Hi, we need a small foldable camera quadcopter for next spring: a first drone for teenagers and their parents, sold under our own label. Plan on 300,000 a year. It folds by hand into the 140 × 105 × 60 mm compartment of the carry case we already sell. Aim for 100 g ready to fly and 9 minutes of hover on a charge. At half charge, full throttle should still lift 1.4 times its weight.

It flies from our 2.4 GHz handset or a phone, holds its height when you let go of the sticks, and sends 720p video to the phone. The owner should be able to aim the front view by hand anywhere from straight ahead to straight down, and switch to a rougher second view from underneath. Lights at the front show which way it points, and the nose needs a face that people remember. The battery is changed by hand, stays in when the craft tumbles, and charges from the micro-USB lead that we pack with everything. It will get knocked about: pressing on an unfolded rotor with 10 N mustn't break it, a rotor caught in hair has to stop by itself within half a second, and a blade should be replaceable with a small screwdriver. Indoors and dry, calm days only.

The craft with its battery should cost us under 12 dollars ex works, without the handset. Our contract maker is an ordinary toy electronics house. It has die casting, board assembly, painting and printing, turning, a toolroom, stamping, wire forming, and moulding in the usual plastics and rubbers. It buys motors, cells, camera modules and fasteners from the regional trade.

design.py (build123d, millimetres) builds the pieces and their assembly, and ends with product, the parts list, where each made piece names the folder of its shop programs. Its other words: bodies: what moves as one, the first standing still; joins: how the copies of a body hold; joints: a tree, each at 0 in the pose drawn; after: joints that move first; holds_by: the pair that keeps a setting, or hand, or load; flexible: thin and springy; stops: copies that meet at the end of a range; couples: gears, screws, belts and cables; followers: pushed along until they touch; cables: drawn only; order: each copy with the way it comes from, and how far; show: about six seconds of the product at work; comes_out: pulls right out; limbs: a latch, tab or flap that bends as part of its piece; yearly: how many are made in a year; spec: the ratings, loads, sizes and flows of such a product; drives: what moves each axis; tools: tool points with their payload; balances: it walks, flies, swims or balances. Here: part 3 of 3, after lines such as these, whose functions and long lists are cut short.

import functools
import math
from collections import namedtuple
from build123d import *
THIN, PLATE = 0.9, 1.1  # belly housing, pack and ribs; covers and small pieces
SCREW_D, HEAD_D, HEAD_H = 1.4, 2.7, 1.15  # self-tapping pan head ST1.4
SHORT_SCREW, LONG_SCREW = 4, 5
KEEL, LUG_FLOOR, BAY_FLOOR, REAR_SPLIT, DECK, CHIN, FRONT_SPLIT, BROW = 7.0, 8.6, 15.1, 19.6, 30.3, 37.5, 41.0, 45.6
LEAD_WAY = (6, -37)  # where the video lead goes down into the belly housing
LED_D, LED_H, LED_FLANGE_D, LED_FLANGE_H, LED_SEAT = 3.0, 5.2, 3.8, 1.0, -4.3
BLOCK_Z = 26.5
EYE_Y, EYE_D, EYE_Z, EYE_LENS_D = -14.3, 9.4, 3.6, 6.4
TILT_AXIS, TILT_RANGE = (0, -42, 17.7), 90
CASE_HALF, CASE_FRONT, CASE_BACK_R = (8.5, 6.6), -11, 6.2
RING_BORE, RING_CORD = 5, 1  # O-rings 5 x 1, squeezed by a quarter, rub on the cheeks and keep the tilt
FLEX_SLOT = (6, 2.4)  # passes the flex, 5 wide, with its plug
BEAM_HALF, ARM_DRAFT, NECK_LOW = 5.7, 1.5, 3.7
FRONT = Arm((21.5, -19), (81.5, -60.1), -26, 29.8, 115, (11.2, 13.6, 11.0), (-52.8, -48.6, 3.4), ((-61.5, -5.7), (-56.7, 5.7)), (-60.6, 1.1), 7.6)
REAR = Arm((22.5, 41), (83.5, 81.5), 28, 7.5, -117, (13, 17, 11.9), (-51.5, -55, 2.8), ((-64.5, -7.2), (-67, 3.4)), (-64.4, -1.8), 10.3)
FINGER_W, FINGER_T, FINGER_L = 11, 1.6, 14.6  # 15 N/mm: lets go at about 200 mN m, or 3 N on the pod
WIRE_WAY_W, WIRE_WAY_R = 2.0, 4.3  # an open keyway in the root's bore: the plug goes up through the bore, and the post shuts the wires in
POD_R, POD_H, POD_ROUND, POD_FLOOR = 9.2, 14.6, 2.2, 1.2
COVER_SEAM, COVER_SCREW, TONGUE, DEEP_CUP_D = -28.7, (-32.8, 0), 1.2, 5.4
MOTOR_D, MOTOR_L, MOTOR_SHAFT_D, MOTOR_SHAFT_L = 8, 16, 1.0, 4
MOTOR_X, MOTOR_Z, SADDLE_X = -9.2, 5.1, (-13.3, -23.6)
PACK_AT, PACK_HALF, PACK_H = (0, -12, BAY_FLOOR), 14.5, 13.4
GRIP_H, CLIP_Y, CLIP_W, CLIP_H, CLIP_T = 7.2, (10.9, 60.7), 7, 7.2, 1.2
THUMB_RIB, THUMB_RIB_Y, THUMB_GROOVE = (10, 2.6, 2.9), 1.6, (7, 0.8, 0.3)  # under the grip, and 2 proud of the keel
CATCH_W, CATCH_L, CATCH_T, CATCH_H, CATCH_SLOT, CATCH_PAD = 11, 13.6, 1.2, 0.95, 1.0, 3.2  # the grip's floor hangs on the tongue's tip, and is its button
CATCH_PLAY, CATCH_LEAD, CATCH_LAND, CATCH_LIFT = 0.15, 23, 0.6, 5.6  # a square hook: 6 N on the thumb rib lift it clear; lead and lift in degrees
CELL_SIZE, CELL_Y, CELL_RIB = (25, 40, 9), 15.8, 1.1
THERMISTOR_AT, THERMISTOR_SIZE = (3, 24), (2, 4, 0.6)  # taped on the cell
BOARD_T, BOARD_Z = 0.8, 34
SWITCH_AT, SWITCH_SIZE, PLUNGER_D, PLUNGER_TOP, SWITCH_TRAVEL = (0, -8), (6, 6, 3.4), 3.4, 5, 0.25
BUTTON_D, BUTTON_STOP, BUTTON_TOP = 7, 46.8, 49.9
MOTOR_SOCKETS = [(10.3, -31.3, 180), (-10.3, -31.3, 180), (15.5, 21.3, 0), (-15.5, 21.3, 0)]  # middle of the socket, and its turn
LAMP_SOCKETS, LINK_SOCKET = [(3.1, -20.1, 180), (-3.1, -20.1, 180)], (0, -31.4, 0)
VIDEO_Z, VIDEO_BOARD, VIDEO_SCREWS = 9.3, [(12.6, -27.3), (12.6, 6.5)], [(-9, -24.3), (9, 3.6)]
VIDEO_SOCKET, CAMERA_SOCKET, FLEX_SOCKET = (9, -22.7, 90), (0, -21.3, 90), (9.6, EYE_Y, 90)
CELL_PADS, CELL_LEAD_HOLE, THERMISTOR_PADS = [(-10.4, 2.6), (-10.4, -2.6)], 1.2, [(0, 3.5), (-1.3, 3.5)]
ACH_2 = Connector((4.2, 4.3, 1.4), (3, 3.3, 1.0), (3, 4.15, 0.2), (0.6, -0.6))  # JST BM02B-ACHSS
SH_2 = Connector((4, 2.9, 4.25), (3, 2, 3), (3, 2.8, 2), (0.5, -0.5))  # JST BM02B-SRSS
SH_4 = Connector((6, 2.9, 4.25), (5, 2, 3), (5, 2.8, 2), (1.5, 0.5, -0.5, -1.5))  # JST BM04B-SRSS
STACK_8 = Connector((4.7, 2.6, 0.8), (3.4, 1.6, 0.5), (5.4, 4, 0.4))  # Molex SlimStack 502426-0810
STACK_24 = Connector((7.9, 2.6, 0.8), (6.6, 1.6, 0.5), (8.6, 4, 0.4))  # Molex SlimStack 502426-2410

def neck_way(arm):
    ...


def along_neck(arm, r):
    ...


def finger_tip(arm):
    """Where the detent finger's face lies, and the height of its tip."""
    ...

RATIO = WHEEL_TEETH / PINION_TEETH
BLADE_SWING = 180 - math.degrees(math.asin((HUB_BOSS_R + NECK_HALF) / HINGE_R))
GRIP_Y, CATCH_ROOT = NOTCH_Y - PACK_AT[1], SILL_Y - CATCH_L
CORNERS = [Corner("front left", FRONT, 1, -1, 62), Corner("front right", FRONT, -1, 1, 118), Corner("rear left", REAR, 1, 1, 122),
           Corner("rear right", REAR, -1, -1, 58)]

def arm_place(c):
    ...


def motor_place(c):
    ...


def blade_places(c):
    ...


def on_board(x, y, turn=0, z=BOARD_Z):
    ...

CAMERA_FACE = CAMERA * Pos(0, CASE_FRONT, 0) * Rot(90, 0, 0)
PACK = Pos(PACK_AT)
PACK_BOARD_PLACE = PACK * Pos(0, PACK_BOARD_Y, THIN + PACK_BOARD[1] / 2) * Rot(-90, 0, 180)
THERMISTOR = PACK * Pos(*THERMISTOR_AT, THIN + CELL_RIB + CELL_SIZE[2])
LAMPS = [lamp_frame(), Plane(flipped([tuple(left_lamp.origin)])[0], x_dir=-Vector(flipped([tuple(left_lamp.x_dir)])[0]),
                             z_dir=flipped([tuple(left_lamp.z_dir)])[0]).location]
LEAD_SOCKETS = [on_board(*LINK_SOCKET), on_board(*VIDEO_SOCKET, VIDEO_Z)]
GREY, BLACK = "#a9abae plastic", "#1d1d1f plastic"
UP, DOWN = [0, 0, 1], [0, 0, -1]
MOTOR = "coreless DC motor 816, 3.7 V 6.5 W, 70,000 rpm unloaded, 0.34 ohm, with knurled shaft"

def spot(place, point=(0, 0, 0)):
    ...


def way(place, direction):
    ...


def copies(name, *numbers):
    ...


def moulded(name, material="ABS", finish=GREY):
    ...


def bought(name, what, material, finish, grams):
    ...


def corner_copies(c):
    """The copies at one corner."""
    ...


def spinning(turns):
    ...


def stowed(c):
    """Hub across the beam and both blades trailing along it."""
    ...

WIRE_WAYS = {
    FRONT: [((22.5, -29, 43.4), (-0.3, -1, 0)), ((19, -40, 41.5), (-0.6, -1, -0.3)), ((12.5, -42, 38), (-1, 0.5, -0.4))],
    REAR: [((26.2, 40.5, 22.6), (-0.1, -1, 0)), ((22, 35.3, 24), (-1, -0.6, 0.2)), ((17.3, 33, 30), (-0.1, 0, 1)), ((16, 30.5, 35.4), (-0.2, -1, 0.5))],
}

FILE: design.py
def motor_wire(c, k):
    """Lead k, from the motor to pin k + 1 of its plug. Pin 1 is plus on all four: red on the anticlockwise rotors' motors, white on the clockwise ones'."""
    arm, place, out, gap = c.arm, arm_place(c), neck_way(c.arm), (k - 0.5) * 0.8
    beside = Vector(arm.root_screw) + out.cross(Vector(0, 0, 2.4))
    entering, rising = (Vector(along_neck(arm, r)) + out.cross(Vector(0, 0, gap)) for r in (WIRE_WAY_R + 1.3, WIRE_WAY_R - 0.7))
    along_arm = [
        ((MOTOR_X - MOTOR_L, -1.5, MOTOR_Z + gap), (-1, 0, 0)),
        ((COVER_SCREW[0], -3.5, MOTOR_Z + gap), (-1, 0, 0)),
        ((arm.ramp[0] + 4, -2.6, 7 + gap), (-1, 0, 0.15)),
        ((beside.X, beside.Y, 7.6 + gap), (-out.X, -out.Y, 0)),
        ((entering.X, entering.Y, 7.8), (-out.X, -out.Y, 0.1)),
        ((rising.X, rising.Y, arm.heights[2] - 1), (0, 0, 1)),
        ((rising.X, rising.Y, arm.heights[2] + 0.6), (0, 0, 1)),
    ]
    in_arm = [[f"{c.name} arm", spot(place, (x, c.side * y, z)), way(place, (u, c.side * v, w))] for (x, y, z), (u, v, w) in along_arm]
    in_body = [["frame", [c.side * x, y, z + gap], [c.side * u, v, w]] for (x, y, z), (u, v, w) in WIRE_WAYS[arm]]
    at = on_board(*MOTOR_SOCKETS[CORNERS.index(c)])
    end = ["frame", spot(at, (ACH_2.pins[k], ACH_2.body[1] / 2, ACH_2.body[2] - 0.3)), way(at, (0, -1, 0))]
    colours = ("red", "blue") if c.spin > 0 else ("white", "black")
    return {"d": 0.6, "finish": f"{colours[k]} plastic", "through": in_arm + in_body + [end]}


def lead(d, colour, body, *points):
    return {"d": d, "finish": f"{colour} plastic", "through": [[body, list(p), list(direction)] for p, direction in points]}


def on_plug(place, kind, k):
    """Where wire k leaves the top of an upright plug."""
    return spot(place, (kind.pins[k], 0, kind.body[2] + kind.head[2]))


def lamp_wire(n, k):
    side, (x, y, z) = (1, -1)[n], on_plug(on_board(*LAMP_SOCKETS[n]), SH_2, k)
    return lead(0.5, ("red", "black")[k], "frame", (spot(LAMPS[n], (0, 1.25 - 2.5 * k, LED_SEAT - 4)), way(LAMPS[n], (0, 0, -1))),
                ((x + side * 3, -41, z + 4 + k), (-side * 0.5, 1, 0.2)), ((x, y - 4, z + 3.6), (0, 1, -0.1)), ((x, y, z), DOWN))


def link_wire(k):
    (x, y, z), (u, v, w) = (on_plug(place, SH_4, k) for place in LEAD_SOCKETS)
    abreast = LEAD_WAY[0] + 0.8 * SH_4.pins[k]
    return lead(0.5, ("red", "black", "yellow", "white")[k], "frame", ((x, y, z), UP), ((x + 1.5, y - 2.6, z + 2.2), (0.6, -1, 0)),
                ((abreast, LEAD_WAY[1] - 0.8, 37), DOWN), ((abreast, LEAD_WAY[1] - 0.4, DECK + 0.8), (0, 0.4, -1)), ((abreast, -33.5, 29), (0, 1, -0.1)),
                ((abreast + 1, -28, 27), (0.3, 1, -0.9)), ((u, v, w + 2.5), DOWN), ((u, v, w), DOWN))


def flex_end(socket_at, kind, point):
    """Where a flex meets the back of its plug."""
    return spot(on_board(*socket_at, VIDEO_Z), (*point, kind.body[2] + kind.head[2] / 2))


def front_flex():
    """It lies in the craft's middle plane, and bends only across its width."""
    _, y, z = TILT_AXIS
    slot = y + 3 + FLEX_SLOT[1] / 2
    flex = lead(0.2, "#c8871e", "frame", ((0, y + 7.5, z + 5), (0, -0.3, 1)), ((0, slot, BLOCK_Z + 0.5), UP), ((0, slot + 2.4, BLOCK_Z + 2.4), (0, 1, 0)),
                ((0, -31.2, 27.4), (0, 1, -1.1)), ((0, -29.3, 22), (0, 0.15, -1)), ((0, -28, 13.8), (0, 0.15, -1)),
                (flex_end(CAMERA_SOCKET, STACK_24, (-STACK_24.head[0] / 2, 0)), (0, 1, 0)))
    flex["through"][:0] = [["camera", [0, y + CASE_FRONT + PLATE + 5, z], [0, 1, 0]], ["camera", [0, y + 5.4, z + 1.7], [0, 1, 0.3]]]
    return flex


def belly_flex():
    """It comes up round the board's edge, and is folded over onto its socket."""
    edge = VIDEO_BOARD[0][0]
    return lead(0.2, "#c8871e", "frame", ((4, EYE_Y, VIDEO_Z - 1.2), (1, 0, 0)), ((edge, EYE_Y, VIDEO_Z - 0.9), (1, 0, 0)),
                ((edge + 1.5, EYE_Y, VIDEO_Z + 0.6), UP), (flex_end(FLEX_SOCKET, STACK_8, (0, -STACK_8.head[1] / 2)), (-1, 0, 0)))


def cell_lead(k):
    start = spot(PACK_BOARD_PLACE, (*CELL_PADS[k], BOARD_T))
    return lead(1.2, ("red", "black")[k], "battery", (start, (0, 1, 0)), ((start[0], PACK_AT[1] + CELL_Y, start[2]), (0, 1, 0)))


def thermistor_lead(k):
    end = spot(THERMISTOR, (k - 0.5, -THERMISTOR_SIZE[1] / 2, THERMISTOR_SIZE[2] / 2))
    return lead(0.4, "white", "battery", (spot(PACK_BOARD_PLACE, (*THERMISTOR_PADS[k], BOARD_T)), (0, 1, 0)),
                ((end[0], PACK_AT[1] + CELL_Y - 1, end[2]), (0, 1, 0)), (end, (0, 1, 0)))


bodies, joins, joints, stops, couples, drives, limbs, followers, order = {"frame": ["Lower body-1"]}, [], [], [], [], [], [], [], []
folded = {}

for c in CORNERS[::-1]:
    mine, place, name = corner_copies(c), arm_place(c), c.name
    pivot, fold = [c.side * c.arm.pivot[0], c.arm.pivot[1], c.arm.base + NECK_LOW], c.side * c.arm.fold
    bodies[f"{name} arm"] = [mine["arm"], mine["cover"], mine["pod cover"], mine["Motor can"], *mine["leg"], *mine["bushes"], *mine["screws"]]
    bodies[f"{name} motor"] = [mine["Motor shaft"], mine["Pinion"]]
    bodies[f"{name} rotor"] = [mine["Rotor shaft"], mine["Crown wheel"], mine["Hub"], mine["Clamp plate"], *mine["blade screws"]]
    joins += [[bush, mine["arm"], "press"] for bush in mine["bushes"]] + [[leg, mine["pod cover"], "glue"] for leg in mine["leg"]]
    joins += [[mine["Motor can"], mine["arm"], "press"], [mine["Pinion"], mine["Motor shaft"], "press"], [mine["Crown wheel"], mine["Rotor shaft"], "press"],
              [mine["Hub"], mine["Rotor shaft"], "press"]]
    # A front arm folds after the rear one, as its leg passes where that stood.
    behind = CORNERS[CORNERS.index(c) + 2] if c.arm is FRONT else None
    first = stowed(c) | (stowed(behind) | {f"{behind.name} fold": behind.side * REAR.fold} if behind else {})
    folded[f"{name} fold"] = fold
    joints += [{"name": f"{name} fold", "type": "hinge", "on": "frame", "moves": f"{name} arm", "at": pivot, "axis": UP, "range": sorted([0, fold]),
                "after": first, "lifted": True, "holds_by": [f"{name} detent", mine["arm"]]},
               {"name": f"{name} rotor", "type": "hinge", "on": f"{name} arm", "moves": f"{name} rotor", "at": spot(place, (0, 0, POD_H)), "axis": UP},
               {"name": f"{name} motor", "type": "hinge", "on": f"{name} arm", "moves": f"{name} motor", "at": spot(motor_place(c)),
                "axis": way(place, (1, 0, 0))}]
    stops += [{"joint": f"{name} fold", "at": at, "between": [mine["arm"], "Lower body-1"]} for at in (0, fold)]
    for k, (blade, hinge) in enumerate(zip(mine["blades"], blade_places(c)), 1):
        bodies[f"{name} blade {k}"] = [blade]
        joints.append({"name": f"{name} blade {k}", "type": "hinge", "on": f"{name} rotor", "moves": f"{name} blade {k}", "at": spot(hinge), "axis": UP,
                       "range": [-round(BLADE_SWING), round(BLADE_SWING)], "holds_by": "load"})  # flung out as the rotor turns
    couples.append({"follows": f"{name} motor", "drive": f"{name} rotor", "ratio": -RATIO, "between": [mine["Pinion"], mine["Crown wheel"]]})
    # 0.505 mN m an ampere beyond 0.14 A: 0.81 at the rated 1.75 A and 1.14 at 2.4 A, through 5.33 : 1 at 90 %. A rotor lifts 30 g at 7,000 rpm with 2.7 mN m.
    # With 0.12 ohm in wires, plug, switch and shunt, and 0.08 in the pack, all four reach 9,100 rpm on a full cell, 8,500 at half charge and 8,300 at 3.7 V.
    drives.append({"joint": f"{name} rotor", "by": [mine["Motor can"], mine["Motor shaft"]], "rated": 0.0039, "peak": 0.0054, "speed": 51000, "brake": False})
    y, (face, tip) = c.arm.pivot[1], finger_tip(c.arm)
    reach, half, root = sorted(c.side * v for v in (face - FINGER_T - 0.5, face + 0.5)), FINGER_W / 2 + 0.5, tip + FINGER_L - 0.3
    limbs.append({"name": f"{name} detent", "of": "Top shell-1", "box": [[reach[0], y - half, tip - 0.3], [reach[1], y + half, root]],
                  "at": [c.side * (face - FINGER_T / 2), y, root], "axis": [0, c.side, 0], "range": [0, 3.6]})
    followers.append({"joint": f"{name} detent", "between": [f"{name} detent", mine["arm"]], "toward": -1})
    order += [
        {"group": f"{name} motor", "steps": [{"put": [mine["Motor can"], mine["Motor shaft"]]},
                                             {"put": [mine["Pinion"]], "from": way(place, (1, 0, 0)), "travel": 6}]},
        {"group": f"{name} spindle", "steps": [{"put": [mine["Rotor shaft"]]}, {"put": [mine["Crown wheel"]], "from": DOWN, "travel": 6}]},
        {"group": f"{name} arm", "steps": [
            {"put": [mine["arm"]]}, {"put": mine["bushes"][:1], "from": DOWN, "travel": 10}, {"put": mine["bushes"][1:], "from": UP, "travel": 5},
            {"put": [f"@{name} motor"], "from": DOWN, "travel": 14}, {"put": [f"@{name} spindle"], "from": DOWN, "travel": 22},
            {"put": [mine["Hub"]], "from": UP, "travel": 6},  # pressed home while the shaft's foot stands on an anvil
            {"put": [mine["pod cover"]], "from": DOWN, "travel": 8}, {"put": [mine["cover"]], "from": DOWN, "travel": 10},
            {"put": mine["screws"], "from": DOWN, "travel": 12},
            *[{"put": [leg], "from": DOWN, "travel": 8} for leg in mine["leg"]],
            {"put": mine["blades"], "from": UP, "travel": 8},
            {"put": [mine["Clamp plate"]], "from": UP, "travel": 5}, {"put": mine["blade screws"], "from": UP, "travel": 8}]}]

bodies["camera"] = ["Camera case-1", "Camera front-1", "Lens bezel-1", "Front camera-1", *copies("Tilt pin", 1, 2), *copies("Friction ring", 1, 2)]
bodies["battery"] = ["Battery tray-1", "Battery lid-1", "Cell-1", "Thermistor-1", "Pack board-1", "Charging socket-1"]
bodies["button"] = ["Power button-1", "Switch plunger-1"]
all_stowed = {joint: at for c in CORNERS for joint, at in stowed(c).items()}

product = {
    "name": "Folding camera quadcopter",
    "yearly": 300000,
    "balances": True,
    "pieces": {
        **{k: v for name in ("Lower body", "Top shell", "Belly housing", "Power button", "Camera case", "Camera front", "Tilt pin", "Battery tray",
                             "Battery lid", "Front pod cover", "Rear pod cover", "Leg",
                             *[f"{c.name.capitalize()} {part}" for c in CORNERS for part in ("arm", "cover")]) for k, v in moulded(name).items()},
        **moulded("Nose grille", "PP"), **moulded("Left lamp lens", "PC", "#dadcde plastic"), **moulded("Right lamp lens", "PC", "#dadcde plastic"),
        **moulded("Lens bezel", finish=BLACK),
        **moulded("Pinion", "PA6", "white plastic"), **moulded("Crown wheel", "acetal (POM)", "white plastic"),
        **moulded("Hub", "acetal (POM)", BLACK), **moulded("Clamp plate", finish=BLACK), **moulded("Clockwise blade", "PP", BLACK),
        **moulded("Anticlockwise blade", "PP", BLACK),
        "Rotor shaft": {"folder": "rotor_shaft", "material": "stainless steel 304", "finish": "stainless steel"},
        "Battery contact": {"folder": "battery_contact", "material": "phosphor bronze", "finish": "gold", "flexible": True},
        "Barometer foam": {"folder": "barometer_foam", "material": "foam", "finish": "black foam"},
        **{name: {"folder": name.lower().replace(" ", "_"), "material": "FR4", "finish": "green plastic"}
           for name in ("Flight board", "Video board", "Pack board")},
        **bought("Motor can", MOTOR, "steel", "nickel", 3.4), **bought("Motor shaft", MOTOR, "steel", "steel", 0.11),
        **bought("Bush", "oiled sintered bronze flanged bush 1.5 x 3 x 2.5", "bronze", "bronze", 0.12),
        **bought("Front camera", "camera module OV3660, 720p at 25 frames/s, JPEG on an 8-bit bus, 120 degree lens, with 24-way flex",
                 "glass", "#14141c plastic", 0.8),
        **bought("Belly camera", "camera module VGA, serial output, 3.3 V, with 8-way flex", "glass", "#14141c plastic", 0.4),
        **bought("Cell", "lithium polymer pouch cell 902540, 3.7 V 750 mAh, 25 C, with leads and PTC fuse", "aluminium", "silver", 17.9),
        **bought("Thermistor", "film thermistor NTC 10k, with leads", "PET", "#c8871e plastic", 0.02),
        **bought("Barometer", "pressure sensor BMP280, 3 V", "steel", "nickel", 0.01),
        **bought("Aerial", "wire aerial 2.4 GHz, tinned copper 0.5", "copper", "silver", 0.06),
        **bought("Video aerial", "upright wire aerial 2.4 GHz, tinned copper 0.5", "copper", "silver", 0.06),
        **bought("Switch case", "tact switch 6 x 6 x 5, 1.6 N", "PA6", "black plastic", 0.2),
        **bought("Switch plunger", "tact switch 6 x 6 x 5, 1.6 N", "PA6", "black plastic", 0.05),
        **bought("Motor socket", "JST ACH socket, 2-way, 2.5 A", "PA6", "#e8e0c8 plastic", 0.03),
        **bought("Motor plug", "JST ACH plug, 2-way, 2.5 A", "PA6", "white plastic", 0.02),
        **bought("Lamp socket", "JST SH top-entry socket, 2-way, 1 A", "PA6", "#e8e0c8 plastic", 0.05),
        **bought("Lamp plug", "JST SH plug, 2-way, 1 A", "PA6", "white plastic", 0.03),
        **bought("Lead socket", "JST SH top-entry socket, 4-way, 1 A", "PA6", "#e8e0c8 plastic", 0.08),
        **bought("Lead plug", "JST SH plug, 4-way, 1 A", "PA6", "white plastic", 0.04),
        **bought("Camera socket", "board-to-flex socket, 24-way, 0.4 pitch", "PA6", "black plastic", 0.02),
        **bought("Camera plug", "board-to-flex plug, 24-way, 0.4 pitch, on the flex's stiffener", "PA6", "#c8871e plastic", 0.03),
        **bought("Flex socket", "board-to-flex socket, 8-way, 0.4 pitch", "PA6", "black plastic", 0.01),
        **bought("Flex plug", "board-to-flex plug, 8-way, 0.4 pitch, on the flex's stiffener", "PA6", "#c8871e plastic", 0.02),
        **bought("Charging socket", "micro-USB B socket, 5 V", "steel", "nickel", 0.25),
        "Friction ring": {"bought": f"ORING {RING_BORE}x{RING_CORD}", "finish": "black rubber"},
        "Headlamp": {"bought": "LED 3", "finish": "clear"},
        **{name: {"bought": f"TAPPING {SCREW_D}x{SHORT_SCREW}", "finish": "blackened steel"}
           for name in ("Arm screw", "Blade screw", "Belly screw", "Board screw")},
        "Shell screw": {"bought": f"TAPPING {SCREW_D}x{LONG_SCREW}", "finish": "blackened steel"},
    },
    "bodies": bodies,
    "joins": joins + [
        ["Left lamp lens-1", "Lower body-1", "glue"], ["Right lamp lens-1", "Lower body-1", "glue"], ["Headlamp-1", "Left lamp lens-1", "glue"],
        ["Headlamp-2", "Right lamp lens-1", "glue"],
        ["Front camera-1", "Camera front-1", "glue"], ["Camera front-1", "Camera case-1", "glue"],
        ["Lens bezel-1", "Camera front-1", "glue"], ["Lens bezel-1", "Camera case-1", "glue"], ["Belly camera-1", "Belly housing-1", "glue"],
        *[[pin, "Camera case-1", "snap"] for pin in copies("Tilt pin", 1, 2)],
        *[[part, "Flight board-1", "solder"]
          for part in (*copies("Battery contact", 1, 2), *copies("Motor socket", 1, 2, 3, 4), *copies("Lamp socket", 1, 2), "Lead socket-1", "Switch case-1",
                       "Barometer-1", "Aerial-1")],
        *[[part, "Video board-1", "solder"] for part in ("Camera socket-1", "Flex socket-1", "Lead socket-2", "Video aerial-1")],
        # The plugs are pushed in by hand and held by their friction latches
        *[[f"{kind} plug-{n}", f"{kind} socket-{n}", "press"]
          for kind, count in (("Motor", 4), ("Lamp", 2), ("Lead", 2), ("Camera", 1), ("Flex", 1)) for n in range(1, count + 1)],
        ["Power button-1", "Switch plunger-1", "rests"], ["Charging socket-1", "Pack board-1", "solder"], ["Battery lid-1", "Battery tray-1", "snap"],
        ["Cell-1", "Battery tray-1", "glue"], ["Thermistor-1", "Cell-1", "glue"], ["Barometer foam-1", "Flight board-1", "glue"],  # all by tape
    ],
    "joints": joints + [
        {"name": "camera tilt", "type": "hinge", "on": "frame", "moves": "camera", "at": TILT_AXIS, "axis": [1, 0, 0], "range": [0, TILT_RANGE],
         "holds_by": ["Friction ring-1", "Belly housing-1"]},
        {"name": "battery", "type": "slide", "on": "frame", "moves": "battery", "at": PACK_AT, "axis": [0, 1, 0], "range": [0, 72], "comes_out": True,
         "after": {"battery catch": CATCH_LIFT}, "holds_by": ["battery catch", "Lower body-1"]},
        {"name": "button", "type": "slide", "on": "frame", "moves": "button", "at": [*SWITCH_AT, BUTTON_STOP], "axis": DOWN, "range": [0, SWITCH_TRAVEL],
         "holds_by": ["Switch plunger-1", "Switch case-1"]},
    ],
    "stops": stops + [
        *[{"joint": "camera tilt", "at": at, "between": ["Camera case-1", "Belly housing-1"]} for at in (0, TILT_RANGE)],
        {"joint": "battery", "at": 0, "between": ["Battery tray-1", "Lower body-1"]},
        *[{"joint": "button", "at": at, "between": ["Switch plunger-1", "Switch case-1"]} for at in (0, SWITCH_TRAVEL)],
    ],
    "couples": couples,
    "drives": drives,
    "limbs": limbs + [{"name": "battery catch", "of": "Battery tray-1",
                       "box": [[-CATCH_W / 2 - 0.4, CATCH_ROOT + 0.3, -GRIP_H - THUMB_RIB[2] - 0.3], [CATCH_W / 2 + 0.4, GRIP_Y + CATCH_PAD + 0.4, CATCH_T + 0.2]],
                       "at": spot(PACK, (0, CATCH_ROOT + 0.3, CATCH_T / 2)), "axis": [1, 0, 0], "range": [0, CATCH_LIFT]}],
    "followers": followers,
    "tools": [{"on": "Front camera-1", "at": spot(CAMERA_FACE), "payload_kg": 0}],
    # Rails:
    #   VBAT 3.7 V, 4.5 A in hover and 10.5 A at most: cell with its fuse, two leads, protection switch on the pack board, the two spring contacts, flight board.
    #   3.0 V, 60 mA: regulator on the flight board, for processor, radio, inertial chip, barometer and the shunts' amplifiers.
    #   5 V, 330 mA: step-up converter on the flight board, good down to 2.5 V on VBAT, by a four-wire lead to the video board.
    #   3.3 V, 450 mA: step-down converter on the video board, for the Wi-Fi chip and both cameras.
    #   2.8 V and 1.5 V, 100 mA together: two regulators on the video board, for the front camera's sensor.
    #   5 V, 0.3 A: micro-USB socket of the pack, to its charger, which reads the thermistor on the cell by two leads.
    # Each motor: a low-side MOSFET with its diode and a 20 milliohm shunt on the flight board, a JST ACH plug and two AWG 28 wires through the arm.
    #   An amplifier at each shunt gives 1 V an ampere. The processor reads all four every millisecond and holds each motor to 2.4 A;
    #   a blocked one would draw 7, and after 0.2 s at the limit all stop.
    #   All stop too when one draws more than twice what a free rotor needs at that throttle for 0.2 s.
    #   Pin 1 of all four sockets is VBAT. The motors come plugged for their sense: red on pin 1 for front right and rear left, white for the other two.
    # Headlamps: one MOSFET, and a resistor and a two-way JST SH plug each. Cameras: one flex each, plugged onto the video board from above.
    # Aerials: a quarter-wave wire on each board, for the handset's radio and for Wi-Fi.
    # Power button: sets the latch that feeds all but the motors, and is read by the processor.
    # The stop command takes all four gates low; pulling the pack cuts everything.
    "cables": [
        *[motor_wire(c, k) for c in CORNERS for k in (0, 1)], *[lamp_wire(n, k) for n in (0, 1) for k in (0, 1)], *[link_wire(k) for k in range(4)],
        front_flex(), belly_flex(), cell_lead(0), cell_lead(1), thermistor_lead(0), thermistor_lead(1),
    ],
    "order": order + [
        {"group": "camera", "steps": [{"put": ["Camera front-1"]}, {"put": ["Front camera-1"], "from": [0, 1, 0], "travel": 5},
                                      {"put": ["Lens bezel-1"], "from": [0, -1, 0], "travel": 4}, {"put": ["Camera case-1"], "from": [0, 1, 0], "travel": 10},
                                      {"put": ["Friction ring-1"], "from": [1, 0, 0], "travel": 3},
                                      {"put": ["Friction ring-2"], "from": [-1, 0, 0], "travel": 3}]},
        {"group": "video board", "steps": [{"put": ["Video board-1"]}, {"put": ["Camera socket-1", "Flex socket-1", "Lead socket-2"], "from": UP, "travel": 5},
                                           {"put": ["Video aerial-1"], "from": UP, "travel": 5}]},
        # The front camera's flex goes up through the bracket's slot as the camera goes in; all three plugs are pressed on while the housing is open.
        {"group": "belly", "steps": [
            {"put": ["Belly housing-1"]}, {"put": ["@camera"], "from": DOWN, "travel": 22},
            {"put": ["Tilt pin-1"], "from": [1, 0, 0], "travel": 10}, {"put": ["Tilt pin-2"], "from": [-1, 0, 0], "travel": 10},
            {"put": ["Belly camera-1"], "from": UP, "travel": 30}, {"put": ["@video board"], "from": UP, "travel": 25},
            {"put": copies("Board screw", 5, 6), "from": UP, "travel": 28},
            {"put": ["Camera plug-1", "Flex plug-1", "Lead plug-2"], "from": UP, "travel": 25}]},
        {"group": "flight board", "steps": [
            {"put": ["Flight board-1"]}, {"put": [*copies("Motor socket", 1, 2, 3, 4), *copies("Lamp socket", 1, 2), "Lead socket-1"], "from": UP, "travel": 6},
            {"put": ["Switch case-1", "Switch plunger-1"], "from": UP, "travel": 6}, {"put": ["Barometer-1", "Aerial-1"], "from": UP, "travel": 5},
            {"put": copies("Battery contact", 1, 2), "from": DOWN, "travel": 5}, {"put": ["Barometer foam-1"], "from": UP, "travel": 5}]},
        {"group": "left lamp", "steps": [{"put": ["Left lamp lens-1"]}, {"put": ["Headlamp-1"], "from": way(LAMPS[0], (0, 0, -1)), "travel": 6}]},
        {"group": "right lamp", "steps": [{"put": ["Right lamp lens-1"]}, {"put": ["Headlamp-2"], "from": way(LAMPS[1], (0, 0, -1)), "travel": 6}]},
        {"group": "pack board", "steps": [{"put": ["Pack board-1"]}, {"put": ["Charging socket-1"], "from": [0, 1, 0], "travel": 5}]},
        {"group": "pack", "steps": [{"put": ["Battery tray-1"]}, {"put": ["@pack board"], "from": UP, "travel": 13},
                                    {"put": ["Cell-1"], "from": UP, "travel": 13}, {"put": ["Thermistor-1"], "from": UP, "travel": 5},
                                    {"put": ["Battery lid-1"], "from": UP, "travel": 10}]},
        {"put": ["Lower body-1"]},
        {"put": ["@belly"], "from": DOWN, "travel": 40},
        {"put": copies("Belly screw", 1, 2, 3), "from": DOWN, "travel": 12},
        {"put": ["Belly screw-4"], "from": UP, "travel": 14},
        {"put": ["@flight board"], "from": UP, "travel": 25},
        {"put": copies("Board screw", 1, 2, 3, 4), "from": UP, "travel": 14},
        {"put": [f"@{c.name} arm" for c in CORNERS], "from": UP, "travel": 45},
        {"put": ["@left lamp", "@right lamp"], "from": UP, "travel": 12},
        {"put": [*copies("Motor plug", 1, 2, 3, 4), *copies("Lamp plug", 1, 2), "Lead plug-1"], "from": UP, "travel": 15},
        {"put": ["Nose grille-1"], "from": [0, -1, 0], "travel": 12},
        {"put": ["Power button-1"], "from": UP, "travel": 5},
        {"put": ["Top shell-1"], "from": UP, "travel": 45},
        {"put": copies("Shell screw", *range(1, 7)), "from": DOWN, "travel": 45},
        {"put": ["@pack"], "from": [0, 1, 0], "travel": 75},
    ],
    "show": [
        {"move": {"button": SWITCH_TRAVEL}, "seconds": 0.2},
        {"move": {"button": 0}, "light": True, "seconds": 0.2},
        {"move": spinning(4) | {"camera tilt": 80}, "seconds": 1.6, "steady": True},
        {"move": spinning(8) | {"camera tilt": 0}, "seconds": 1.6, "steady": True},
        {"move": {joint: at + spinning(8).get(joint, 0) for joint, at in all_stowed.items()}, "seconds": 1},
        {"move": {joint: at for joint, at in folded.items() if "rear" in joint}, "seconds": 1},
        {"move": {joint: at for joint, at in folded.items() if "front" in joint}, "seconds": 1},
    ],
    "spec": {"grams": 100, "volts": 3.7, "watts": 15, "run_hours": 0.15},
}
